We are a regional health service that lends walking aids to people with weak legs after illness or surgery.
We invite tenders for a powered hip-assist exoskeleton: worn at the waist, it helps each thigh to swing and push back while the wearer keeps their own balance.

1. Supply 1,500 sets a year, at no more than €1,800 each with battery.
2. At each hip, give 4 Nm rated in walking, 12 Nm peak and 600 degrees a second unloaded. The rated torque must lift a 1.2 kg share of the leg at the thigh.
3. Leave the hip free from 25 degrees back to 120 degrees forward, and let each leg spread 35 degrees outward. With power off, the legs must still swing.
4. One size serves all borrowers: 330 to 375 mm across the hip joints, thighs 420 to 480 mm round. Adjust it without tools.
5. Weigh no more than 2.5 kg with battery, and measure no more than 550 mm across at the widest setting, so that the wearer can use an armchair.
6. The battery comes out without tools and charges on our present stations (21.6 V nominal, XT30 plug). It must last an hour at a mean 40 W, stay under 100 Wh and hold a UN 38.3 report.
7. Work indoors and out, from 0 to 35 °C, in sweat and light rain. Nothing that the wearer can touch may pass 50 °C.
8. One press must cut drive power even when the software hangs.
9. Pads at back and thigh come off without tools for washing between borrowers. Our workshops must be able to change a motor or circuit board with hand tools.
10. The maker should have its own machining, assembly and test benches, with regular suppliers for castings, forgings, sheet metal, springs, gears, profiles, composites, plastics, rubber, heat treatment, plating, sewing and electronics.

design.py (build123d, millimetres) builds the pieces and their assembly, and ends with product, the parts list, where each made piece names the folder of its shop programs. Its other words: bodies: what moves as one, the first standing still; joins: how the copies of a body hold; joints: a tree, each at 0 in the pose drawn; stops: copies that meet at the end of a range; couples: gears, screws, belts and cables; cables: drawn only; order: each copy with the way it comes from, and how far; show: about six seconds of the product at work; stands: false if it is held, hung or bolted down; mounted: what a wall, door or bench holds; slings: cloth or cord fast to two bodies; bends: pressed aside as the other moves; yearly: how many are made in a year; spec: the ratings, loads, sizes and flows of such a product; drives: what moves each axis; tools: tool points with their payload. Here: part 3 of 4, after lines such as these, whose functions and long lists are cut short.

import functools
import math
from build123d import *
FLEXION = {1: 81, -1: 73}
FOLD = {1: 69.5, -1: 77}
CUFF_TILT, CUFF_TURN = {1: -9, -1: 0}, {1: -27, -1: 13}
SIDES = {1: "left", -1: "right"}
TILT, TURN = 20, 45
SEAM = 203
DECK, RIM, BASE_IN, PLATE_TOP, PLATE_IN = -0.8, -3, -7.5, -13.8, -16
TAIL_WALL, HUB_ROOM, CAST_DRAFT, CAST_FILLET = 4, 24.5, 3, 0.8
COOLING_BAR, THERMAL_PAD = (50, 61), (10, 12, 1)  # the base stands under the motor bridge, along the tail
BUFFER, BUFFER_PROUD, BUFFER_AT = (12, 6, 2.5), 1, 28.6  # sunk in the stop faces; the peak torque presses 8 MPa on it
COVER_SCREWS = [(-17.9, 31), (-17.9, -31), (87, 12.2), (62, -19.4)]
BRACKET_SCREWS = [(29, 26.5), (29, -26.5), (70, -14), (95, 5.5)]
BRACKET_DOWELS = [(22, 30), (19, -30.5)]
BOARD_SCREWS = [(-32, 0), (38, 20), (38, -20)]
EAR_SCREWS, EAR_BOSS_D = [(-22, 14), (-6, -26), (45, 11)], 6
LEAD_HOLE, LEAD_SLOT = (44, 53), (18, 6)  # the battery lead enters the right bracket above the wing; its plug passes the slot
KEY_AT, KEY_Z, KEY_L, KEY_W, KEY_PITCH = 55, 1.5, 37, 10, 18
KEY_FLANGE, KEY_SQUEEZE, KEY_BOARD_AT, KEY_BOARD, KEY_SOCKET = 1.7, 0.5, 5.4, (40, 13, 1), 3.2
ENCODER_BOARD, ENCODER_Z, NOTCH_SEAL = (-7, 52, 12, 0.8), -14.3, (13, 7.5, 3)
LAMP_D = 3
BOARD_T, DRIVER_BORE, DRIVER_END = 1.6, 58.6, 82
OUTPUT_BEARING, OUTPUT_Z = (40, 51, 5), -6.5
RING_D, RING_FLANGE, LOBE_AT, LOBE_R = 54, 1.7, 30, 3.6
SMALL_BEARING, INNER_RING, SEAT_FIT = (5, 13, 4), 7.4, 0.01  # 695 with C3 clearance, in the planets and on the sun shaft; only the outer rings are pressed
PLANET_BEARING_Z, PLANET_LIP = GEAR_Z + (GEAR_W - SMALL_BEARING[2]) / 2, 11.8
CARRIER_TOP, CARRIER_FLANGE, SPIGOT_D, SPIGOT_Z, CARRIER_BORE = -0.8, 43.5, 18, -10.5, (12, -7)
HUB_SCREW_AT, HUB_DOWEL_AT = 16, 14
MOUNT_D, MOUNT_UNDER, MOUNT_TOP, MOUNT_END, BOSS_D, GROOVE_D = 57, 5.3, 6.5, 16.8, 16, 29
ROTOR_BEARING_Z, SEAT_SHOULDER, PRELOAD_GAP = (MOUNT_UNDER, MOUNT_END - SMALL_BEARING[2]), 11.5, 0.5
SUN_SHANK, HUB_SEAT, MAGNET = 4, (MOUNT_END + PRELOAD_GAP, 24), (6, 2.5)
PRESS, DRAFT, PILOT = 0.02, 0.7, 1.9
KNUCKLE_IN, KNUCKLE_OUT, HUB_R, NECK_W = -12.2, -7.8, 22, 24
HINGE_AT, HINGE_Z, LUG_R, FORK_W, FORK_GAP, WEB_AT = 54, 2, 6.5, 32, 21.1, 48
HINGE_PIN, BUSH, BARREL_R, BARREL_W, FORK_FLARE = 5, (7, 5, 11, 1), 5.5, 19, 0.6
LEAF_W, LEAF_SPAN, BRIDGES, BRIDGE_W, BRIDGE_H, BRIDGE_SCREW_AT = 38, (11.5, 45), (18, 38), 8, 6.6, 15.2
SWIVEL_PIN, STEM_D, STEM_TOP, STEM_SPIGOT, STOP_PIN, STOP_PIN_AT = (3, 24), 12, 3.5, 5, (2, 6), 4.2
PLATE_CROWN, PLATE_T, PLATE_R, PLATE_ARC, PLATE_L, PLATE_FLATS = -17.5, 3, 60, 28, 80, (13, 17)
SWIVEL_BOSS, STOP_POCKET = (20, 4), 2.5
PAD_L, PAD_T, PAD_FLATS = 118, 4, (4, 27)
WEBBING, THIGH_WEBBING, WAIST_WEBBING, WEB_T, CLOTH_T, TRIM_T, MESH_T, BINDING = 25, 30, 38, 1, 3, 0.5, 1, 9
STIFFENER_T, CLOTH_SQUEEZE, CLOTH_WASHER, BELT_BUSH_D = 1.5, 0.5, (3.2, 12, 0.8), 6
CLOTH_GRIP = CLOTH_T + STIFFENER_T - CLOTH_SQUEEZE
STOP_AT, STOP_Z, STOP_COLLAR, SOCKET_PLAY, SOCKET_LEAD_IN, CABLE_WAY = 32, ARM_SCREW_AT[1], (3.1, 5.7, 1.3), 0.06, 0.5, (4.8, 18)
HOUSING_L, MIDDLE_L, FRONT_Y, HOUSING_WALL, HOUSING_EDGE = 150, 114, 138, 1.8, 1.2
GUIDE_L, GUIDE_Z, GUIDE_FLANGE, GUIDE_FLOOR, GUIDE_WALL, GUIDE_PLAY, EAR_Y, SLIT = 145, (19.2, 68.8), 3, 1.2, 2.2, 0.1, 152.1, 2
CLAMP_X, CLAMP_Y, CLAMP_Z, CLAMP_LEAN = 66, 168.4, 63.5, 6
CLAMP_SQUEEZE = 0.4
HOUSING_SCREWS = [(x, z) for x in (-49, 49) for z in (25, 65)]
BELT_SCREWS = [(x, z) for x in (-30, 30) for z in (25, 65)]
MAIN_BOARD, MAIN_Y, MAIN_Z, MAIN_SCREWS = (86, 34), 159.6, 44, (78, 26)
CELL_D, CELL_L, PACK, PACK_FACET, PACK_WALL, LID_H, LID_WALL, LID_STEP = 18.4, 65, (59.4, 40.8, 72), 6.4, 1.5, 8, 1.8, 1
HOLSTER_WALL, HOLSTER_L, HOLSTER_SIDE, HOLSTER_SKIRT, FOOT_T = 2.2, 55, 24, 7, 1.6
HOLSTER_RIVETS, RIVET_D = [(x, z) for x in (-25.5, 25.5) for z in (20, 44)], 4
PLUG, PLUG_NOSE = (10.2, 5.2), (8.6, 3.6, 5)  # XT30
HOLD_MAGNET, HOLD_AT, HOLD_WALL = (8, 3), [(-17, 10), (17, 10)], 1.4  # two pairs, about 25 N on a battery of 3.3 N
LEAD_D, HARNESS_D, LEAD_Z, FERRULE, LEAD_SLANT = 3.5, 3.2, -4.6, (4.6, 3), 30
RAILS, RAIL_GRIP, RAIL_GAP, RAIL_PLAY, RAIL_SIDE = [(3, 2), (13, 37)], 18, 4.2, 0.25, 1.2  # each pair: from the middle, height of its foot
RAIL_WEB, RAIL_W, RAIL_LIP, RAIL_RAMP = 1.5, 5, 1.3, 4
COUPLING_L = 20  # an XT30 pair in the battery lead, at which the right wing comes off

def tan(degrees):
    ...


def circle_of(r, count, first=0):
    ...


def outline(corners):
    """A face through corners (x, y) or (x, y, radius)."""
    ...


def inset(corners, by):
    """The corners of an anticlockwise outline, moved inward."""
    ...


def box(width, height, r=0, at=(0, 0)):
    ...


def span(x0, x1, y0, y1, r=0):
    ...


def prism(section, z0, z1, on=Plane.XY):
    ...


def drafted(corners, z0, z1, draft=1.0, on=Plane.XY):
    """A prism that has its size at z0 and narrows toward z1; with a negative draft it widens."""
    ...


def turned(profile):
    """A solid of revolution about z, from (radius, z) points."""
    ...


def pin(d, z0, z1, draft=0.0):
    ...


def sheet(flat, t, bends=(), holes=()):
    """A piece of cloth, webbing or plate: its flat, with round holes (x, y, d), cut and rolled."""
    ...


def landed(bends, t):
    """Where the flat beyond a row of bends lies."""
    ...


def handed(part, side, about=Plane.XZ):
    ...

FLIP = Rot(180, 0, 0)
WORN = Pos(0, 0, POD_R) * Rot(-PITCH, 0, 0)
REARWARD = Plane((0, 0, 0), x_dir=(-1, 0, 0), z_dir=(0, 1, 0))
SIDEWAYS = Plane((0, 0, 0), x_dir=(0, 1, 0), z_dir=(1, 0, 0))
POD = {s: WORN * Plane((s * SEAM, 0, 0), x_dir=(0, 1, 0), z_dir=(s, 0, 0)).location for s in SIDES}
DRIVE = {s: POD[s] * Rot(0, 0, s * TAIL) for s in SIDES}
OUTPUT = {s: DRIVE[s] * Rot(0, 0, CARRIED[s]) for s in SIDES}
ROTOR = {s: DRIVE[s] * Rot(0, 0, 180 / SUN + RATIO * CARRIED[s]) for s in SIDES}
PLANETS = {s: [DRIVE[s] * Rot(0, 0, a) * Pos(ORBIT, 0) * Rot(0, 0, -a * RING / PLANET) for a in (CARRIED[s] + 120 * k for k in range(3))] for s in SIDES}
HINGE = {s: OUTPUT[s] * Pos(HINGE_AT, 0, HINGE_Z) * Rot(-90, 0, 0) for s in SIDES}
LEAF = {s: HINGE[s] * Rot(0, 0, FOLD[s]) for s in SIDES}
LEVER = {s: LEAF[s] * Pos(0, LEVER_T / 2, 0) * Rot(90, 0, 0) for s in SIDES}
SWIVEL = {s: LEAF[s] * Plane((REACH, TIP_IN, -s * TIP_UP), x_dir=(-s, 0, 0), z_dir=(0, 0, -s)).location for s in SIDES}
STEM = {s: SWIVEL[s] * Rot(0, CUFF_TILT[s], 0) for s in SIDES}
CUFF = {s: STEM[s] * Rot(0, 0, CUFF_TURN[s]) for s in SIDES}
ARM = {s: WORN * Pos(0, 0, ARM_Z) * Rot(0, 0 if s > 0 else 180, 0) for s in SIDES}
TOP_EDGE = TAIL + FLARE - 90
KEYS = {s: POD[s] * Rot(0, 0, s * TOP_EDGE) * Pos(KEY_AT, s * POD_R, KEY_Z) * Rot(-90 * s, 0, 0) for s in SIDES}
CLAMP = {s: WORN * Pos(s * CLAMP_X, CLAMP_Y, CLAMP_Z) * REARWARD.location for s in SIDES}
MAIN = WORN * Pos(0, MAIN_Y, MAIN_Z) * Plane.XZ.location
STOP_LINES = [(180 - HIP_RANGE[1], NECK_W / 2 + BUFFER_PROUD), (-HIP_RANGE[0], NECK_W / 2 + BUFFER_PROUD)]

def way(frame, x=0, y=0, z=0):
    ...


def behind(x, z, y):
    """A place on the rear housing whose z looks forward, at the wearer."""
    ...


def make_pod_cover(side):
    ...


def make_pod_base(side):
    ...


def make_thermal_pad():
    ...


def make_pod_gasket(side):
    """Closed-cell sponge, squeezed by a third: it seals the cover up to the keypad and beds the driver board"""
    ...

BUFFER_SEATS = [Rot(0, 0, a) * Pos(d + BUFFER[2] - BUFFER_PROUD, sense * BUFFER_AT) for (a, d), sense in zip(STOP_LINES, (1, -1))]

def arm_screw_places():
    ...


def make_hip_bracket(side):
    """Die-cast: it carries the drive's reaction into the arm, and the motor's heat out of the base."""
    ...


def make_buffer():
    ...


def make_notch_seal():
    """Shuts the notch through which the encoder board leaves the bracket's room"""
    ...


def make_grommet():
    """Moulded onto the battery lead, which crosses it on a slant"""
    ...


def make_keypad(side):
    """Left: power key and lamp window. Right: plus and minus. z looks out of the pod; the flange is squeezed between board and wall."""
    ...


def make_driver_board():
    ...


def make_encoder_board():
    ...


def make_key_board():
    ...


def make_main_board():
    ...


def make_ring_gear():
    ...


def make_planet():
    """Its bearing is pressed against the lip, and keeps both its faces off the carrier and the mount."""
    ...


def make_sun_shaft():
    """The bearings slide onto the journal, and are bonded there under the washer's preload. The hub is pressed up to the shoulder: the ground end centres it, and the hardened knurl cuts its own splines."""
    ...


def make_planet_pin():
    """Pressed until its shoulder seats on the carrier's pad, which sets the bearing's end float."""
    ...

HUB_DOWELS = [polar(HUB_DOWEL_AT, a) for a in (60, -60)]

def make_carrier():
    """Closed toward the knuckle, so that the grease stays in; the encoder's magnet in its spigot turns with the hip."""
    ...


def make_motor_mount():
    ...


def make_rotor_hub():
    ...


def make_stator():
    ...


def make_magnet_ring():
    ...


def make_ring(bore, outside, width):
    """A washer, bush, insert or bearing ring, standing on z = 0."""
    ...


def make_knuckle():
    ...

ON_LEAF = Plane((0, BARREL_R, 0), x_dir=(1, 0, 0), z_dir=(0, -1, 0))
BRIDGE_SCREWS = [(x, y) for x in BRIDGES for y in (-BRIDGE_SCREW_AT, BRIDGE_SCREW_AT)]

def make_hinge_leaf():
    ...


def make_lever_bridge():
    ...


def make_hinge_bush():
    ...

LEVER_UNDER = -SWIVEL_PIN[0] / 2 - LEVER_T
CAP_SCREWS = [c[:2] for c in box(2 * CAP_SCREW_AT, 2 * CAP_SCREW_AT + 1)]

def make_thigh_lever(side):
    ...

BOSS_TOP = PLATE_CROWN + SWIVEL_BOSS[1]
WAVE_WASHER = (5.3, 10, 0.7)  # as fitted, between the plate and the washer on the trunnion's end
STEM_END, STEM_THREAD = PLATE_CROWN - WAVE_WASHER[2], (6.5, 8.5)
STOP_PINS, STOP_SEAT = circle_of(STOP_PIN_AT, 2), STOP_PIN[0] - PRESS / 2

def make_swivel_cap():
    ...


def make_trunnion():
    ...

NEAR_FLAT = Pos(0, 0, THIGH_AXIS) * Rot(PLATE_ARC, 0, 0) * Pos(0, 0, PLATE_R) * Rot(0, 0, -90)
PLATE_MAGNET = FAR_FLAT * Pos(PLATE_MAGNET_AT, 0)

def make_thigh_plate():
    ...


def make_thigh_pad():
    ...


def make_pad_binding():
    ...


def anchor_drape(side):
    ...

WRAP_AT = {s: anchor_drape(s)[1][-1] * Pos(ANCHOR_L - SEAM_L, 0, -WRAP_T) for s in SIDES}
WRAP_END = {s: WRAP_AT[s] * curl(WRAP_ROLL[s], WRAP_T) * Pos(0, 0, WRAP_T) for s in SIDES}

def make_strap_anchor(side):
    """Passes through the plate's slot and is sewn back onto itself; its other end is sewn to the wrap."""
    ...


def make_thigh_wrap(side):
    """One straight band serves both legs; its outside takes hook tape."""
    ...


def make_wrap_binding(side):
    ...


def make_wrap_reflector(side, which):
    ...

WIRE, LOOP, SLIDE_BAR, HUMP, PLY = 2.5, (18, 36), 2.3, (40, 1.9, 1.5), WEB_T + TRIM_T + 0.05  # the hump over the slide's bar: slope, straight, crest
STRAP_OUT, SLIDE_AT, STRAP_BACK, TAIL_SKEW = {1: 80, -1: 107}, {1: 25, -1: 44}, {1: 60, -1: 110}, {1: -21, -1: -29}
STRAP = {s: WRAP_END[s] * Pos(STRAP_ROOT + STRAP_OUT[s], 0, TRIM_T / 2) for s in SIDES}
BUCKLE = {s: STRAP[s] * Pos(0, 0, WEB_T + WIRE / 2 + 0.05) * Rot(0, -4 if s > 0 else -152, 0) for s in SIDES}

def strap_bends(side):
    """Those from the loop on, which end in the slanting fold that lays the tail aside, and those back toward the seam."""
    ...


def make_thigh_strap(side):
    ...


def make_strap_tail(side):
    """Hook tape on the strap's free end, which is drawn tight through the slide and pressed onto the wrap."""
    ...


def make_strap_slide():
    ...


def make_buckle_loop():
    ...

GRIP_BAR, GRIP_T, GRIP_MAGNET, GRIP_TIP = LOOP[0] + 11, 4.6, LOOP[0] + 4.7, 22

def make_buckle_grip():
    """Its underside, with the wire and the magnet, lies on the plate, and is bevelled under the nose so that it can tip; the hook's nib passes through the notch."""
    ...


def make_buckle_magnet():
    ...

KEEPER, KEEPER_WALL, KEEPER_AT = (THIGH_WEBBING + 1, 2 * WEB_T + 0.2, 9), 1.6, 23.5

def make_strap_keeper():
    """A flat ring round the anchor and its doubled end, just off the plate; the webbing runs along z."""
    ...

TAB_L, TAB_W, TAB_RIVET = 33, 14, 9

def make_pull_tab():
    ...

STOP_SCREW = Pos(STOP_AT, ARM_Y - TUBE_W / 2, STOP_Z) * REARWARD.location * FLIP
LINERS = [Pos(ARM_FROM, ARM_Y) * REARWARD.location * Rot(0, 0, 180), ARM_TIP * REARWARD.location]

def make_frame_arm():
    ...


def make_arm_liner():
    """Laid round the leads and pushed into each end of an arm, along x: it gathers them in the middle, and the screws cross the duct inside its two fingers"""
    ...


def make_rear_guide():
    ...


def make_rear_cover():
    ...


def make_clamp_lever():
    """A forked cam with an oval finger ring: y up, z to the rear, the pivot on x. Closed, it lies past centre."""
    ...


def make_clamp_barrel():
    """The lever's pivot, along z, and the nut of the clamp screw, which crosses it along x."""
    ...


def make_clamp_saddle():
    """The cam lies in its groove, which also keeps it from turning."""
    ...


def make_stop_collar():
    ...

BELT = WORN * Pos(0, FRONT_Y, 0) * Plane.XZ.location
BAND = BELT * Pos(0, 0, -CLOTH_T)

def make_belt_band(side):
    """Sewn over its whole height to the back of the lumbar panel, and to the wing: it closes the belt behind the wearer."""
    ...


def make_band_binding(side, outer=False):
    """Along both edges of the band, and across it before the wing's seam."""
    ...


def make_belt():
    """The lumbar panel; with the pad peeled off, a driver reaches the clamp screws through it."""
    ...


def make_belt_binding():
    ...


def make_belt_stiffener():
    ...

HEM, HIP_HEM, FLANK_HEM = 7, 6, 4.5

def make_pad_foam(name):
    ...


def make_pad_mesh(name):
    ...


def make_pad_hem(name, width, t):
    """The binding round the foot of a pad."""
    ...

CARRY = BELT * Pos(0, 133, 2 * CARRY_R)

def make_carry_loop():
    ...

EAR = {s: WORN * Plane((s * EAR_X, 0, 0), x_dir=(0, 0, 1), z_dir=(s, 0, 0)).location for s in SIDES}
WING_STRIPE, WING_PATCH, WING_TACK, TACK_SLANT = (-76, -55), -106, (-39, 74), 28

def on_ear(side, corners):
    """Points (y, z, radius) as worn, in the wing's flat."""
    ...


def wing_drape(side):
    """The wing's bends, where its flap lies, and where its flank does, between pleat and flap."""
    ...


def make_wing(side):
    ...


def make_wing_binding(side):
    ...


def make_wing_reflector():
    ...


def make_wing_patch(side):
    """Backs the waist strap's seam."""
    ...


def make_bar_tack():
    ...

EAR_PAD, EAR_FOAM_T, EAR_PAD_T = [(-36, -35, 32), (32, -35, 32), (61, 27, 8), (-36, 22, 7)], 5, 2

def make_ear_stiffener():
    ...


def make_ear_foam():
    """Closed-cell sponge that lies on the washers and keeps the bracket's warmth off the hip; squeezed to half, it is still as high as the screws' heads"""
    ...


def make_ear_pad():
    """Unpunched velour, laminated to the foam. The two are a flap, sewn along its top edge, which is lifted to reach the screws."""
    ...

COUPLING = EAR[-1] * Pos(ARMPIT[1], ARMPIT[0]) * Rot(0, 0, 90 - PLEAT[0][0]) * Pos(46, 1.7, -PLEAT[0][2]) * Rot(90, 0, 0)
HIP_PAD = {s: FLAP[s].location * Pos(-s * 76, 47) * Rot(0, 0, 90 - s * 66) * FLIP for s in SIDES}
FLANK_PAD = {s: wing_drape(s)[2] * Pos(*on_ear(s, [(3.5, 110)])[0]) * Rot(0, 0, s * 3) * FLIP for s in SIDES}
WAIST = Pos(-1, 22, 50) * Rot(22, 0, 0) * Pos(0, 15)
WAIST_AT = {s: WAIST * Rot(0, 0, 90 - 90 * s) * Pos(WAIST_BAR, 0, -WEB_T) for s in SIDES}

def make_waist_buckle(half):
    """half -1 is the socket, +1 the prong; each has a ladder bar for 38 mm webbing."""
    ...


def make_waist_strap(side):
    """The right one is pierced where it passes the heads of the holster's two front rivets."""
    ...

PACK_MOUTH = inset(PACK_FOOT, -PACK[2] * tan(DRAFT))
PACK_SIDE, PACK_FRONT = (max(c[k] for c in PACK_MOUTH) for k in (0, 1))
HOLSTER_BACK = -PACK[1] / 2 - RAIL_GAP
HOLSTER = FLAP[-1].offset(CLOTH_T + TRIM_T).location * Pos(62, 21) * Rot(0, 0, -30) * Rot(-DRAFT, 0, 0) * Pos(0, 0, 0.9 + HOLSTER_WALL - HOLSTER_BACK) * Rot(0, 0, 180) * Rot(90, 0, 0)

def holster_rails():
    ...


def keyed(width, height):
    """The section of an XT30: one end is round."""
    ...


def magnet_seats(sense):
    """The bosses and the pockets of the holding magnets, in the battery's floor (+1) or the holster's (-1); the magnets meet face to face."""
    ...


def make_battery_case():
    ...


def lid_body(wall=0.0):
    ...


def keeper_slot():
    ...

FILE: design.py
def make_battery_lid():
    with BuildPart() as lid:
        add(lid_body())
        add(drafted(span(-WEBBING / 2 - 3.5, WEBBING / 2 + 3.5, PACK_FRONT - 1, PACK_FRONT + 3.4, 1), PACK[2], PACK[2] + LID_H - 1.5))
        add(prism(inset(PACK_MOUTH, PACK_WALL / 2), PACK[2] - LID_STEP, PACK[2]))  # the weld's shear joint
        add([lid_body(LID_WALL), keeper_slot()], mode=Mode.SUBTRACT)
    return lid.part


def make_battery_pack():
    """Six cells in series on their protection board, with the socket below"""
    low = PACK[2] + LID_H - LID_WALL - CELL_L - 1
    with BuildPart() as pack:
        with GridLocations(CELL_D + 0.2, CELL_D + 0.2, 3, 2):
            add(pin(CELL_D, low, low + CELL_L))
        add(prism(box(3 * CELL_D + 0.8, 2 * CELL_D + 0.6, 9.4), low - 1.6, low))
        add(prism(box(2 * CELL_D + 8, CELL_D + 8, 4), low + CELL_L, low + CELL_L + 0.9))
        add(prism(box(40, 20, 1), low - 4.5, low - 1.6))
        add(prism(box(*PLUG), 0, low - 4.5))
        add(prism(inset(keyed(*PLUG_NOSE[:2]), PRESS), 0, PLUG_NOSE[2] + 0.5), mode=Mode.SUBTRACT)
    return pack.part


def make_battery_plug():
    with BuildPart() as plug:
        add(prism(box(*PLUG), 0.2 - HOLSTER_SKIRT, 0))
        add(prism(keyed(*PLUG_NOSE[:2]), 0, PLUG_NOSE[2]))
    return plug.part


def make_lead_coupling():
    with BuildPart() as pair:
        add(prism(box(COUPLING_L, PLUG[0], 1), 0, PLUG[1]))
    return pair.part


HOLSTER_ROOM = span(-PACK[0] / 2 - 0.3, PACK[0] / 2 + 0.3, HOLSTER_BACK, PACK[1] / 2 + 2, 1.5)
HOLSTER_PLAN, SKIRT_ROOM = inset(HOLSTER_ROOM, -HOLSTER_WALL - 1), inset(HOLSTER_ROOM, -0.8)


def holster_rivets():
    return [Pos(x, HOLSTER_BACK - z * tan(DRAFT) + 0.05, z) * REARWARD.location for x, z in HOLSTER_RIVETS]


def make_holster(drilled=True):
    back, front = HOLSTER_BACK, HOLSTER_ROOM[2][1]
    wall, lip, (bosses, pockets) = HOLSTER_WALL, WEBBING / 2 + 4, magnet_seats(-1)
    with BuildPart() as holster:
        add(drafted(HOLSTER_PLAN, -HOLSTER_SKIRT, HOLSTER_L, DRAFT))
        add(drafted(HOLSTER_ROOM, 0, HOLSTER_L + 1, -DRAFT), mode=Mode.SUBTRACT)
        add(drafted(SKIRT_ROOM, -wall, -HOLSTER_SKIRT - 1, -1), mode=Mode.SUBTRACT)
        # Above the floor only the back, two side cheeks and a front lip stand
        side = back + HOLSTER_SIDE
        cheek = [(side, 0), (front + 9, 0), (front + 9, 99), (side - 6, 99), (side - 1, HOLSTER_L - 5, 6)]
        add([prism(cheek, s * lip, s * 50, SIDEWAYS) for s in SIDES], mode=Mode.SUBTRACT)
        add(prism(span(-lip - 1, lip + 1, 0, 40), 3, 99), mode=Mode.SUBTRACT)
        # The back is open between the upper hooks
        gap, sill = RAILS[1][0] + RAIL_W + RAIL_SIDE - 0.2, RAILS[0][1] + RAIL_GRIP + 0.5
        add(prism([(0.6 - gap, sill, 2), (gap - 0.6, sill, 2), (gap, HOLSTER_L + 1), (-gap, HOLSTER_L + 1)], 0, PACK[1], Plane.XZ), mode=Mode.SUBTRACT)
        add(holster_rails())
        add(prism(box(*PLUG), -wall, 0), mode=Mode.SUBTRACT)  # XT30 plug
        add(bosses)
        add([*pockets, lead_notch()], mode=Mode.SUBTRACT)
        if drilled:
            with Locations(*holster_rivets()):
                add(pin(RIVET_D + 0.1, -2 * wall, 0), mode=Mode.SUBTRACT)
    return holster.part


def make_holster_foot():
    """Closes the room of the plug and its lead; two tongues locate it in the skirt."""
    with BuildPart() as foot:
        add(drafted(HOLSTER_PLAN, 0, -FOOT_T, 2))
        fillet(foot.edges().group_by(Axis.Z)[0], 0.8)
        for y in (SKIRT_ROOM[0][1] + 0.6, SKIRT_ROOM[2][1] - 0.6):
            add(drafted(box(PACK[0] - 6, 1.1, at=(0, y)), 0, 2, 2))
    return foot.part


def lead_notch():
    """Too narrow for the ferrule on the lead, which takes a tug off the plug."""
    r, top = LEAD_D / 2 + 0.15, -HOLSTER_WALL - 0.3
    return prism([(-r - 0.15, -HOLSTER_SKIRT - 1), (r + 0.15, -HOLSTER_SKIRT - 1), (r, top, r - 0.1), (-r, top, r - 0.1)], 28, 36, SIDEWAYS)


STRAP_FROM, STUD_AT = 2, PACK[2] + LID_H + 13
BATTERY_STRAP = HOLSTER * Pos(0, PACK_FRONT, PACK[2]) * Rot(-DRAFT, 0, 0) * Plane((0, 0, -PACK[2]), x_dir=(0, 0, 1), z_dir=(0, 1, 0)).location


def make_battery_strap():
    """Bonded to the case and led through the lid's keeper: the battery is pulled off its magnets by the studded end."""
    return sheet(outline(span(STRAP_FROM, STUD_AT + 21, -WEBBING / 2, WEBBING / 2, 2)), WEB_T, holes=[(STUD_AT, 0, RIVET_D)])


# ---------------------------------------------------------------- standard parts
def make_screw(kind, d, length):
    """The origin is the face that bears on the work, or the top of a countersunk head."""
    r, tip = d / 2, 0.12 * d
    head = {"countersunk": [(r, -0.62 * d), (1.12 * d, 0), (0, 0)],
            "button": [(r, 0), (0.95 * d, 0), (0.95 * d, 0.08 * d), (0.8 * d, 0.33 * d), (0.39 * d, 0.55 * d), (0, 0.55 * d)],
            "pan": [(r, 0), (d, 0), (d, 0.36 * d), (0.6 * d, 0.8 * d), (0, 0.8 * d)],
            "tapping": [(r, 0), (0.95 * d, 0), (0.95 * d, 0.48 * d), (0.63 * d, 0.83 * d), (0, 0.83 * d)]}[kind]
    point = [(0.1 * d, -length), (r, 0.8 * d - length)] if kind == "tapping" else [(r - tip, -length), (r, tip - length)]
    with BuildPart() as screw:
        add(turned([(0, -length), *point, *head]))
        with BuildSketch(Plane.XY.offset(head[-1][1])):
            if kind in ("pan", "tapping"):
                Rectangle(d, 0.25 * d)
                Rectangle(0.25 * d, d)
            else:
                RegularPolygon(0.38 * d, 6)
        extrude(amount=-0.4 * d, mode=Mode.SUBTRACT)
    return screw.part


def make_dowel(d, length):
    with BuildPart() as dowel:
        Cylinder(d / 2, length, align=(Align.CENTER, Align.CENTER, Align.MIN))
        chamfer(dowel.edges().filter_by(GeomType.CIRCLE), d / 10)
    return dowel.part


def make_rivet(d, grip):
    head, high = 0.875 * d, 0.6 * d
    with BuildPart() as rivet:
        add(turned([(0, high), (head * 0.8, high, head * 0.6), (head, 0), (d / 2, 0), (d / 2, -grip), (head, -grip), (head * 0.8, -grip - high, head * 0.6), (0, -grip - high)]))
    return rivet.part


def make_disc(d, z0, z1):
    with BuildPart() as disc:
        add(pin(d, z0, z1))
    return disc.part


# ---------------------------------------------------------------- assembly
if __name__ == "__main__":
    both = lambda frames, piece, place=Pos(): [frames[s] * place * piece for s in SIDES]
    spots = lambda s, points, z: [DRIVE[s] * Pos(x, s * y, z) for x, y in points]
    mirrored = lambda s, place: POD[s] * Pos(place.position.X, s * place.position.Y, place.position.Z) * Location((0, 0, 0), place.orientation)
    ear_spots = [POD[s] * Pos(x, s * y, PLATE_IN) for s in SIDES for x, y in EAR_SCREWS]
    cloth_washer, button_screw, on_washer = make_ring(*CLOTH_WASHER), make_screw("button", 3, 6), Pos(0, 0, CLOTH_GRIP + CLOTH_WASHER[2])
    stop_pin, hold_magnet, stop_screw = make_dowel(*STOP_PIN), make_disc(HOLD_MAGNET[0], 0, HOLD_MAGNET[1]), make_screw("button", 3, 8)
    small_tapper, liner, buckle_magnet = make_screw("tapping", 2.2, 6.5), make_arm_liner(), make_buckle_magnet()
    in_ears = lambda piece, depth, t: [WORN * SIDEWAYS.location * Pos(0, 0, s * (SEAM + PLATE_IN - depth - t / 2) - t / 2) * piece for s in SIDES]
    on_flap = {s: wing_drape(s)[1] * Pos(0, 0, CLOTH_T) for s in SIDES}
    on_tail = {s: STRAP[s] * landed(strap_bends(s)[0], WEB_T) * Pos(0, 0, WEB_T) for s in SIDES}
    stud, tab_rivet, holster_rivet = (make_rivet(RIVET_D, grip) for grip in (1, 2, 5))
    bore, seat, width = OUTPUT_BEARING
    small_inner, small_outer = make_ring(SMALL_BEARING[0], 7.6, SMALL_BEARING[2]), make_ring(8, *SMALL_BEARING[1:])
    planet, planet_pin, belt_bush = make_planet(), make_planet_pin(), make_ring(CLOTH_WASHER[0], BELT_BUSH_D, CLOTH_GRIP)

    drive_screw, hub_screw, bracket_screw = make_screw("countersunk", 2.5, 14), make_screw("countersunk", 3, 10), make_screw("countersunk", 3, 14)
    short_sunk, board_screw, dowel = make_screw("countersunk", 2.5, 8), make_screw("pan", 2, 6), make_dowel(3, 10)
    arm_screw, cap_screw, buffer = make_screw("button", 3, 10), make_screw("tapping", 2.2, 9.5), make_buffer()
    bush, bridge, insert = make_hinge_bush(), make_lever_bridge(), handed(Pos(0, 0, -4) * make_ring(2.5, 3.5, 4), 1)
    on_leaf, on_pad, behind_keys = ON_LEAF.location, NEAR_FLAT * Rot(0, 0, 180), Pos(0, 0, -KEY_BOARD_AT - KEY_BOARD[2])
    tab = Pos(GRIP_BAR, 0, WIRE / 2 + 0.05) * Rot(0, 0, 180)
    assembly = Compound(children=[
        WORN * make_rear_guide(),  # Rear guide-1
        WORN * make_rear_cover(),  # Rear cover-1
        MAIN * make_main_board(),  # Main board-1
        *[MAIN * Pos(x, y, BOARD_T) * small_tapper for x, y, _ in box(*MAIN_SCREWS)],  # Main board screw
        *[behind(x, z, FRONT_Y + GUIDE_FLANGE) * insert for x, z in HOUSING_SCREWS],  # Housing insert
        *[behind(x, z, FRONT_Y) * short_sunk for x, z in HOUSING_SCREWS],  # Housing screw
        *both(CLAMP, make_clamp_lever(), Rot(CLAMP_LEAN, 0, 0)),  # Clamp lever
        *both(CLAMP, make_clamp_barrel(), Rot(0, -90, 0)),  # Clamp barrel
        *both(CLAMP, make_clamp_saddle(), Pos(0, 0, EAR_Y - CLAMP_SQUEEZE - CLAMP_Y)),  # Clamp saddle
        *both(CLAMP, make_screw("countersunk", 3, 35), Pos(0, 0, FRONT_Y - CLAMP_Y) * FLIP),  # Clamp screw
        *both(ARM, make_frame_arm()),  # Frame arm
        *[ARM[s] * place * liner for s in SIDES for place in LINERS],  # Arm liner
        *both(ARM, make_stop_collar(), STOP_SCREW),  # Stop collar
        *both(ARM, stop_screw, STOP_SCREW * Pos(0, 0, STOP_COLLAR[2])),  # Stop screw
        *[mirrored(s, place) * arm_screw for s in SIDES for place in arm_screw_places()],  # Arm screw
        POD[1] * make_hip_bracket(1),  # Left hip bracket-1
        POD[-1] * make_hip_bracket(-1),  # Right hip bracket-1
        POD[1] * make_pod_base(1),  # Left pod base-1
        POD[-1] * make_pod_base(-1),  # Right pod base-1
        POD[1] * make_pod_cover(1),  # Left pod cover-1
        POD[-1] * make_pod_cover(-1),  # Right pod cover-1
        POD[1] * Pos(0, 0, DECK) * make_pod_gasket(1),  # Left pod gasket-1
        POD[-1] * Pos(0, 0, DECK) * make_pod_gasket(-1),  # Right pod gasket-1
        *both(DRIVE, make_thermal_pad(), Pos(sum(COOLING_BAR) / 2, 0, DECK)),  # Thermal pad
        *both(DRIVE, make_notch_seal(), Pos(HUB_ROOM, 0, BASE_IN + 1 - NOTCH_SEAL[1] / 2) * SIDEWAYS.location),  # Notch seal
        POD[-1] * Pos(LEAD_HOLE[0], -LEAD_HOLE[1]) * Rot(0, 0, -TOP_EDGE) * make_grommet(),  # Grommet-1
        KEYS[1] * Pos(-KEY_PITCH / 2, 0, 1.2) * make_disc(LAMP_D, -5.5, 0),  # Light pipe-1
        KEYS[1] * make_keypad(1),  # Power keypad-1
        KEYS[-1] * make_keypad(-1),  # Level keypad-1
        KEYS[1] * behind_keys * make_key_board(),  # Left key board-1
        KEYS[-1] * behind_keys * Rot(0, 0, 180) * make_key_board(),  # Right key board-1
        *both(DRIVE, make_driver_board()),  # Driver board
        *both(DRIVE, make_encoder_board(), Pos(0, 0, ENCODER_Z)),  # Encoder board
        *[p * board_screw for s in SIDES for p in spots(s, BOARD_SCREWS, BOARD_T)],  # Driver board screw
        *[p * FLIP * cap_screw for s in SIDES for p in spots(s, COVER_SCREWS, RIM)],  # Cover screw
        *[p * FLIP * bracket_screw for s in SIDES for p in spots(s, BRACKET_SCREWS, PLATE_IN)],  # Bracket screw
        *[p * dowel for s in SIDES for p in spots(s, BRACKET_DOWELS, PLATE_TOP)],  # Bracket dowel
        *[POD[s] * Pos(seat.position.X, s * seat.position.Y, PLATE_TOP + BUFFER[1] / 2) * Rot(0, 0, s * a + 180) * SIDEWAYS.location * buffer for s in SIDES for seat, (a, _) in zip(BUFFER_SEATS, STOP_LINES)],  # Buffer
        *both(DRIVE, make_ring(46.5, seat, width), Pos(0, 0, OUTPUT_Z)),  # Output bearing outer ring
        *both(DRIVE, make_ring(bore, 46.1, width), Pos(0, 0, OUTPUT_Z)),  # Output bearing inner ring
        *both(DRIVE, make_ring_gear()),  # Ring gear
        *both(DRIVE, make_motor_mount()),  # Motor mount
        *[p * FLIP * drive_screw for s in SIDES for p in spots(s, circle_of(LOBE_AT, 6, 30), BASE_IN)],  # Drive screw
        *both(DRIVE, make_stator()),  # Stator
        *[DRIVE[s] * Pos(0, 0, z) * small_outer for s in SIDES for z in ROTOR_BEARING_Z],  # Rotor bearing outer ring
        *[DRIVE[s] * Pos(0, 0, z) * small_inner for s in SIDES for z in ROTOR_BEARING_Z],  # Rotor bearing inner ring
        *both(ROTOR, make_rotor_hub()),  # Rotor hub
        *both(ROTOR, make_magnet_ring()),  # Magnet ring
        *both(ROTOR, make_sun_shaft()),  # Sun shaft
        *both(ROTOR, make_ring(SMALL_BEARING[0] + 0.2, INNER_RING, PRELOAD_GAP), Pos(0, 0, MOUNT_END)),  # Sun washer
        *both(OUTPUT, make_disc(MAGNET[0], 0, MAGNET[1]), Pos(0, 0, SPIGOT_Z)),  # Encoder magnet
        *[p * planet for s in SIDES for p in PLANETS[s]],  # Planet
        *[p * Pos(0, 0, PLANET_BEARING_Z) * small_outer for s in SIDES for p in PLANETS[s]],  # Planet bearing outer ring
        *[p * Pos(0, 0, PLANET_BEARING_Z) * small_inner for s in SIDES for p in PLANETS[s]],  # Planet bearing inner ring
        *[p * planet_pin for s in SIDES for p in PLANETS[s]],  # Planet pin
        *both(OUTPUT, make_carrier()),  # Carrier
        *both(OUTPUT, make_knuckle()),  # Knuckle
        *[OUTPUT[s] * Pos(x, y, KNUCKLE_IN) * FLIP * hub_screw for s in SIDES for x, y in circle_of(HUB_SCREW_AT, 6, 30)],  # Hub screw
        *[OUTPUT[s] * Pos(x, y, KNUCKLE_IN + 0.5) * dowel for s in SIDES for x, y in HUB_DOWELS],  # Hub dowel
        *both(HINGE, make_dowel(HINGE_PIN, FORK_W), Pos(0, 0, -FORK_W / 2)),  # Hinge pin
        *both(LEAF, make_hinge_leaf()),  # Hinge leaf
        *[LEAF[s] * end * Pos(0, 0, BARREL_W / 2) * bush for s in SIDES for end in (Pos(), FLIP)],  # Hinge bush
        LEVER[1] * make_thigh_lever(1),  # Left thigh lever-1
        LEVER[-1] * make_thigh_lever(-1),  # Right thigh lever-1
        *[LEVER[s] * Pos(x, 0) * bridge for s in SIDES for x in BRIDGES],  # Lever bridge
        *[LEAF[s] * on_leaf * Pos(*p) * FLIP * short_sunk for s in SIDES for p in BRIDGE_SCREWS],  # Bridge screw
        *[LEVER[s] * Pos(x, 0, BRIDGE_H) * arm_screw for s in SIDES for x in BRIDGES],  # Lever screw
        *both(SWIVEL, make_swivel_cap()),  # Swivel cap
        *[SWIVEL[s] * Pos(x, y, LEVER_UNDER) * FLIP * cap_screw for s in SIDES for x, y in CAP_SCREWS],  # Cap screw
        *both(SWIVEL, make_dowel(*SWIVEL_PIN), Pos(0, SWIVEL_PIN[1] / 2) * Rot(90, 0, 0)),  # Swivel pin
        *both(STEM, make_trunnion()),  # Trunnion
        *[STEM[s] * Pos(x, y, BOSS_TOP - STOP_POCKET + 0.2) * stop_pin for s in SIDES for x, y in STOP_PINS],  # Stop pin
        *both(STEM, make_ring(*WAVE_WASHER), Pos(0, 0, STEM_END)),  # Wave washer
        *both(STEM, make_ring(3.2, 9, 0.8), Pos(0, 0, STEM_END) * FLIP),  # Swivel washer
        *both(STEM, button_screw, Pos(0, 0, STEM_END - 0.8) * FLIP),  # Swivel screw
        *both(CUFF, make_thigh_plate()),  # Thigh plate
        *both(CUFF, buckle_magnet, PLATE_MAGNET),  # Plate magnet
        *both(CUFF, make_thigh_pad(), on_pad * Pos(0, 0, -PAD_T)),  # Thigh pad
        *both(CUFF, make_pad_binding(), Rot(0, 0, 180) * on_pad),  # Pad binding
        anchor_drape(1)[1][0] * make_strap_anchor(1),  # Left strap anchor-1
        anchor_drape(-1)[1][0] * make_strap_anchor(-1),  # Right strap anchor-1
        *both(CUFF, make_strap_keeper(), NEAR_FLAT * Pos(KEEPER_AT, 0, PLATE_T) * SIDEWAYS.location),  # Strap keeper
        WRAP_AT[1] * make_thigh_wrap(1),  # Left thigh wrap-1
        WRAP_AT[-1] * make_thigh_wrap(-1),  # Right thigh wrap-1
        WRAP_END[1] * make_wrap_binding(1),  # Left wrap binding-1
        WRAP_END[-1] * make_wrap_binding(-1),  # Right wrap binding-1
        WRAP_END[1] * make_wrap_reflector(1, "inner"),  # Left inner reflector-1
        WRAP_END[1] * make_wrap_reflector(1, "outer"),  # Left outer reflector-1
        WRAP_END[-1] * make_wrap_reflector(-1, "inner"),  # Right inner reflector-1
        WRAP_END[-1] * make_wrap_reflector(-1, "outer"),  # Right outer reflector-1
        STRAP[1] * make_thigh_strap(1),  # Left thigh strap-1
        STRAP[-1] * make_thigh_strap(-1),  # Right thigh strap-1
        on_tail[1] * make_strap_tail(1),  # Left strap tail-1
        on_tail[-1] * make_strap_tail(-1),  # Right strap tail-1
        *both({s: STRAP[s] * Pos(-SLIDE_AT[s], 0) for s in SIDES}, make_strap_slide()),  # Strap slide
        *both(BUCKLE, make_buckle_loop()),  # Buckle loop
        *both(BUCKLE, make_buckle_grip()),  # Buckle grip
        *both(BUCKLE, buckle_magnet, Pos(GRIP_MAGNET, 0, -GRIP_T / 2)),  # Grip magnet
        *both(BUCKLE, make_pull_tab(), tab),  # Pull tab
        *both(BUCKLE, tab_rivet, tab * Pos(-TAB_RIVET, 0, WEB_T)),  # Tab rivet
        BELT * make_belt(),  # Belt-1
        BELT * Pos(0, 0, -TRIM_T) * make_belt_binding(),  # Belt binding-1
        BELT * Pos(0, 0, CLOTH_GRIP - STIFFENER_T) * make_belt_stiffener(),  # Belt stiffener-1
        BAND * make_belt_band(1),  # Left belt band-1
        BAND * make_belt_band(-1),  # Right belt band-1
        BAND * Pos(0, 0, CLOTH_T) * make_band_binding(1),  # Left band binding-1
        BAND * Pos(0, 0, CLOTH_T) * make_band_binding(-1),  # Right band binding-1
        BAND * Pos(0, 0, -TRIM_T) * make_band_binding(1, outer=True),  # Left rear binding-1
        BAND * Pos(0, 0, -TRIM_T) * make_band_binding(-1, outer=True),  # Right rear binding-1
        *[behind(x, z, FRONT_Y) * belt_bush for x, z in BELT_SCREWS],  # Belt bush
        *[behind(x, z, FRONT_Y - CLOTH_GRIP) * cloth_washer for x, z in BELT_SCREWS],  # Belt washer
        *[behind(x, z, FRONT_Y) * on_washer * stop_screw for x, z in BELT_SCREWS],  # Belt screw
        BELT * Pos(0, 0, CLOTH_T) * make_pad_foam("lumbar"),  # Lumbar foam-1
        BELT * Pos(0, 0, CLOTH_T) * make_pad_mesh("lumbar"),  # Lumbar mesh-1
        BELT * Pos(0, 0, CLOTH_T) * make_pad_hem("lumbar", HEM, WEB_T),  # Lumbar binding-1
        CARRY * make_carry_loop(),  # Carry loop-1
        EAR[1] * make_wing(1),  # Left wing-1
        EAR[-1] * make_wing(-1),  # Right wing-1
        on_flap[1] * make_wing_binding(1),  # Left wing binding-1
        on_flap[-1] * make_wing_binding(-1),  # Right wing binding-1
        on_flap[1] * make_wing_reflector(),  # Wing reflector-1
        on_flap[1] * make_wing_patch(1),  # Left wing patch-1
        on_flap[-1] * make_wing_patch(-1),  # Right wing patch-1
        *both({s: on_flap[s] * Pos(*on_ear(s, [WING_TACK])[0]) * Rot(0, 0, 90 + s * TACK_SLANT) for s in SIDES}, make_bar_tack()),  # Bar tack
        *in_ears(make_ear_stiffener(), CLOTH_GRIP - STIFFENER_T, STIFFENER_T),  # Ear stiffener
        *in_ears(make_ear_foam(), CLOTH_GRIP, EAR_FOAM_T),  # Ear foam
        *[p * FLIP * Pos(0, 0, CLOTH_GRIP) * cloth_washer for p in ear_spots],  # Ear washer
        *[p * FLIP * on_washer * button_screw for p in ear_spots],  # Ear screw
        *in_ears(make_ear_pad(), CLOTH_GRIP + EAR_FOAM_T, EAR_PAD_T),  # Ear pad
        *both(HIP_PAD, make_pad_foam("hip")),  # Hip foam
        *both(HIP_PAD, make_pad_mesh("hip")),  # Hip mesh
        *both(HIP_PAD, make_pad_hem("hip", HIP_HEM, TRIM_T)),  # Hip binding
        *both(FLANK_PAD, make_pad_foam("flank")),  # Flank foam
        *both(FLANK_PAD, make_pad_mesh("flank")),  # Flank mesh
        *both(FLANK_PAD, make_pad_hem("flank", FLANK_HEM, TRIM_T)),  # Flank binding
        WAIST_AT[1] * make_waist_strap(1),  # Left waist strap-1
        WAIST_AT[-1] * make_waist_strap(-1),  # Right waist strap-1
        WAIST * make_waist_buckle(-1),  # Buckle socket-1
        WAIST * make_waist_buckle(1),  # Buckle prong-1
        HOLSTER * make_holster(),  # Holster-1
        HOLSTER * Pos(0, 0, -HOLSTER_SKIRT) * make_holster_foot(),  # Holster foot-1
        *[HOLSTER * place * holster_rivet for place in holster_rivets()],  # Holster rivet
        HOLSTER * make_battery_plug(),  # Battery plug-1
        HOLSTER * Pos(SKIRT_ROOM[1][0] - 0.1, 0, LEAD_Z) * Rot(0, -90, 0) * make_ring(LEAD_D, *FERRULE),  # Lead ferrule-1
        COUPLING * make_lead_coupling(),  # Lead coupling-1
        *[HOLSTER * Pos(x, y) * FLIP * hold_magnet for x, y in HOLD_AT],  # Holster magnet
        *[HOLSTER * Pos(x, y) * hold_magnet for x, y in HOLD_AT],  # Battery magnet
        HOLSTER * make_battery_case(),  # Battery case-1
        HOLSTER * make_battery_lid(),  # Battery lid-1
        HOLSTER * make_battery_pack(),  # Battery pack-1
        BATTERY_STRAP * make_battery_strap(),  # Battery strap-1
        BATTERY_STRAP * Pos(STUD_AT, 0, WEB_T) * stud,  # Strap stud-1
    ])


# ---------------------------------------------------------------- product
TAN, BLACK, ANODISED = "#dcb57e plastic", "#1d1d1f plastic", "#19191b anodised aluminium"
CLOTH, WEB, WING, REFLECTIVE = "#1b1c1e fabric", "#252526 fabric", "#3b434d fabric", "#a4a6a8 fabric"
MADE = [
    ("PC-ABS", TAN, ["Rear cover", "Left pod cover", "Right pod cover"]),
    ("PC-ABS", "#2b2c2e plastic", ["Swivel cap", "Holster", "Holster foot", "Battery case", "Battery lid"]),
    ("PA6-GF30", BLACK, ["Clamp lever", "Thigh plate"]),
    ("aluminium A380", "#1d1d1f paint", ["Left hip bracket", "Right hip bracket"]),
    ("rubber", "black rubber", ["Buffer"]),
    ("acetal (POM)", BLACK, ["Clamp saddle"]),
    ("PA6", BLACK, ["Arm liner"]),
    ("PP", BLACK, ["Belt stiffener", "Ear stiffener"]),
    ("silicone", "#2b2c2e plastic", ["Power keypad", "Level keypad"]),
    ("foam", "grey foam", ["Left pod gasket", "Right pod gasket", "Notch seal"]),
    ("aluminium 6061-T6", ANODISED, ["Rear guide", "Left pod base", "Right pod base", "Lever bridge"]),
    ("aluminium 7075-T6", "#26232b paint", ["Left thigh lever", "Right thigh lever"]),
    ("aluminium 6061-T6", "aluminium", ["Motor mount"]),
    ("aluminium 6063-T6", "#2a2b2e anodised aluminium", ["Frame arm"]),
    ("aluminium 7075-T6", ANODISED, ["Knuckle", "Hinge leaf", "Trunnion"]),
    ("aluminium 7075-T6", "aluminium", ["Carrier", "Rotor hub"]),
    ("alloy steel 42CrMo4", "steel", ["Ring gear"]),
    ("case-hardening steel 16MnCr5", "steel", ["Sun shaft", "Planet"]),
    ("bearing steel 100Cr6", "steel", ["Planet pin"]),
    ("stainless steel 303", "stainless steel", ["Clamp barrel", "Stop collar"]),
    ("stainless steel 304", "stainless steel", ["Buckle loop"]),
    ("FR4", "green plastic", ["Main board", "Driver board", "Encoder board", "Left key board", "Right key board"]),
    ("foam", "grey foam", ["Lumbar foam", "Hip foam", "Flank foam"]),
    ("foam", "black foam", ["Ear foam"]),
    ("fabric", CLOTH, ["Belt", "Left belt band", "Right belt band", "Lumbar mesh", "Hip mesh", "Flank mesh", "Thigh pad", "Ear pad", "Left strap tail", "Right strap tail"]),
    ("fabric", WING, ["Left wing", "Right wing", "Left wing patch", "Right wing patch", "Left thigh wrap", "Right thigh wrap"]),
    ("fabric", WEB, ["Lumbar binding", "Left band binding", "Right band binding", "Left wing binding", "Right wing binding", "Pad binding", "Left wrap binding", "Right wrap binding", "Carry loop",
                     "Belt binding", "Left rear binding", "Right rear binding", "Hip binding", "Flank binding", "Bar tack", "Left strap anchor", "Right strap anchor", "Left thigh strap", "Right thigh strap", "Left waist strap", "Right waist strap", "Battery strap"]),
    ("fabric", REFLECTIVE, ["Wing reflector", "Left inner reflector", "Left outer reflector", "Right inner reflector", "Right outer reflector"]),
    ("fabric", "#1c2150 fabric", ["Pull tab"]),
]
# Machine screws go in with thread locker. The encoder's magnet is magnetised across its diameter.
STANDARD = {
    "TAPPING 2.2x6.5": ["Main board screw"], "TAPPING 2.2x9.5": ["Cap screw", "Cover screw"], "ISO7045 M2x6": ["Driver board screw"],
    "ISO10642 M2.5x8": ["Housing screw", "Bridge screw"], "ISO10642 M2.5x14": ["Drive screw"], "ISO10642 M3x10": ["Hub screw"], "ISO10642 M3x14": ["Bracket screw"],
    "ISO7380 M3x6": ["Swivel screw", "Ear screw"], "ISO7380 M3x8": ["Stop screw", "Belt screw"], "ISO7380 M3x10": ["Arm screw", "Lever screw"], "ISO10642 M3x35": ["Clamp screw"],
    "MAGNET 8x3": ["Holster magnet", "Battery magnet"],
    "ISO2338 2x6": ["Stop pin"], "ISO2338 3x10": ["Bracket dowel", "Hub dowel"], "ISO2338 3x24": ["Swivel pin"],
    "INSERT M2.5x4": ["Housing insert"], "RIVET 4x2": ["Tab rivet"], "RIVET 4x1": ["Strap stud"], "RIVET 4x5": ["Holster rivet"],
    "MAGNET 6x2.5": ["Encoder magnet"], "BEARING 695": ["Rotor bearing outer ring", "Rotor bearing inner ring", "Planet bearing outer ring", "Planet bearing inner ring"],
}
MOTOR = "frameless outer-rotor brushless motor 64 x 13, 24 slots 28 poles, 24 V, 0.18 Nm/A, 1.3 ohm, 0.5 Nm rated, 1.45 Nm peak, with Hall sensors and thermistor"
CROSSED_ROLLER, SIDE_RELEASE = "crossed roller bearing RAU4005 40x51x5", "side-release buckle for 38 mm webbing"
UNITS = {
    "Stator": (MOTOR, "copper", "copper", 95), "Magnet ring": (MOTOR, "steel", "steel", 37),
    "Output bearing outer ring": (CROSSED_ROLLER, "steel", "steel", 13), "Output bearing inner ring": (CROSSED_ROLLER, "steel", "steel", 14),
    "Sun washer": ("light wave spring washer 5.2 x 7.4 x 0.1, free height 1, 10 N at 0.5", "steel", "spring steel", 0.03),
    "Hinge bush": ("flanged polymer plain bearing iglidur GFM-0507-05, 5 E10 x 7 x 5", "#3a3b3d plastic", "PA6", 0.2),
    "Thermal pad": ("silicone thermal gap pad 10 x 12 x 1, 3 W/mK, adhesive on one side", "#8fa3b5 plastic", "silicone", 0.35),
    "Wave washer": ("light wave spring washer 5.3 x 10 x 0.15, free height 1.4, 25 N at 0.7", "steel", "spring steel", 0.1),
    "Hinge pin": ("hardened and ground dowel pin ISO 8734 5 m6 x 32, stainless C1, 50 HRC", "stainless steel", "stainless steel 420", 4.9),
    "Swivel washer": ("large washer DIN 9021 3.2 x 9 x 0.8", "steel", "steel", 0.35), "Lead ferrule": ("crimp ferrule 3.5 x 4.6 x 3", "brass", "brass", 0.2),
    **dict.fromkeys(("Belt washer", "Ear washer"), ("wide washer 3.2 x 12 x 0.8", "blackened steel", "steel", 0.65)), "Belt bush": ("spacer 3.2 x 6 x 4", "aluminium", "aluminium", 0.2),
    "Grommet": ("oval cable grommet for an 18 x 6 slot, bore 3.7", "black rubber", "rubber", 0.3), "Light pipe": ("press-in light pipe 3 x 5.5", "clear", "PC", 0.1),
    "Strap slide": ("tri-glide slide for 30 mm webbing", BLACK, "acetal (POM)", 2.2), "Buckle grip": ("clip-on pull grip for a 30 mm magnetic wire loop buckle", BLACK, "acetal (POM)", 2),
    **dict.fromkeys(("Grip magnet", "Plate magnet"), ("block magnet N42 15 x 5 x 2, nickel-plated", "nickel", "steel", 1.1)), "Strap keeper": ("keeper for 30 mm webbing", BLACK, "acetal (POM)", 1.4),
    "Buckle socket": (SIDE_RELEASE, BLACK, "acetal (POM)", 12), "Buckle prong": (SIDE_RELEASE, BLACK, "acetal (POM)", 9),
    "Battery pack": ("Li-ion battery pack 6S1P 18650, 21.6 V 2.5 Ah, 20 A cells, with protection board, thermistor, 12 A fuse and XT30 socket", "blue plastic", "steel", 285),
    "Battery plug": ("XT30 plug, 15 A", BLACK, "PA6", 1), "Lead coupling": ("XT30 plug and socket in the lead, 15 A", BLACK, "PA6", 2),
}
black_screws = {"Arm screw", "Clamp screw", "Bridge screw", "Belt screw", "Ear screw"}
pieces = {name: {"folder": name.lower().replace(" ", "_"), "material": material, "finish": finish} for material, finish, names in MADE for name in names}
pieces |= {name: {"bought": size, **({"finish": "blackened steel"} if name in black_screws else {})} for size, names in STANDARD.items() for name in names}
pieces |= {name: dict(zip(("bought", "finish", "material", "grams"), unit)) for name, unit in UNITS.items()}


def of(s, name, count=1):
    """One side's copies of a piece that both sides have."""
    return [f"{name}-{k + 1 + count * (s < 0)}" for k in range(count)]


def one(s, name):
    return of(s, name)[0]


def own(s, name):
    return f"{SIDES[s].capitalize()} {name}-1"


def every(name, count):
    return [f"{name}-{k + 1}" for k in range(count)]


def put(copies, frame=None, towards=(0, 0, 1), travel=40):
    return {"put": [copies] if isinstance(copies, str) else copies, **({"from": way(frame, *towards), "travel": travel} if frame else {})}


def threaded(*copies):
    return [{"put": [copy], "in_place": "threaded"} for copy in copies]


IN, OUT = (0, 0, -1), (0, 0, 1)
KEYPAD = {1: "Power keypad-1", -1: "Level keypad-1"}
CLAMP_OPEN = 195


def stride(left, right):
    """The hips' joint values at these angles of flexion."""
    return {"left hip": left - FLEXION[1], "right hip": right - FLEXION[-1]}


UNFOLDED = {f"{side} fold": -FOLD[s] for s, side in SIDES.items()}
SQUARED = {f"{side} {name}": -pose[s] for s, side in SIDES.items() for name, pose in (("tilt", CUFF_TILT), ("turn", CUFF_TURN))}
WORN_POSE = stride(30, 0) | UNFOLDED
FOLDING = {1: stride(-15, 60) | {"right fold": -FOLD[-1], "left turn": TURN - CUFF_TURN[1]}, -1: stride(60, -15) | {"left fold": -FOLD[1]}}
holster_steps = [{"group": "holster", "steps": [put("Holster-1"), put(every("Holster magnet", 2), HOLSTER, OUT, 60), put(["Battery plug-1", "Lead ferrule-1"], HOLSTER, IN, 15), put("Holster foot-1", HOLSTER, IN, 15)]},
                 put("@holster", HOLSTER, (0, 1, 0)), put(every("Holster rivet", 4), HOLSTER, (0, 1, 0), 15)]
bodies, joins, joints, stops, couples, drives, pod_steps, clamp_steps, wing_steps, leg_steps = {"frame": []}, [], [], [], [], [], [], [], [], []
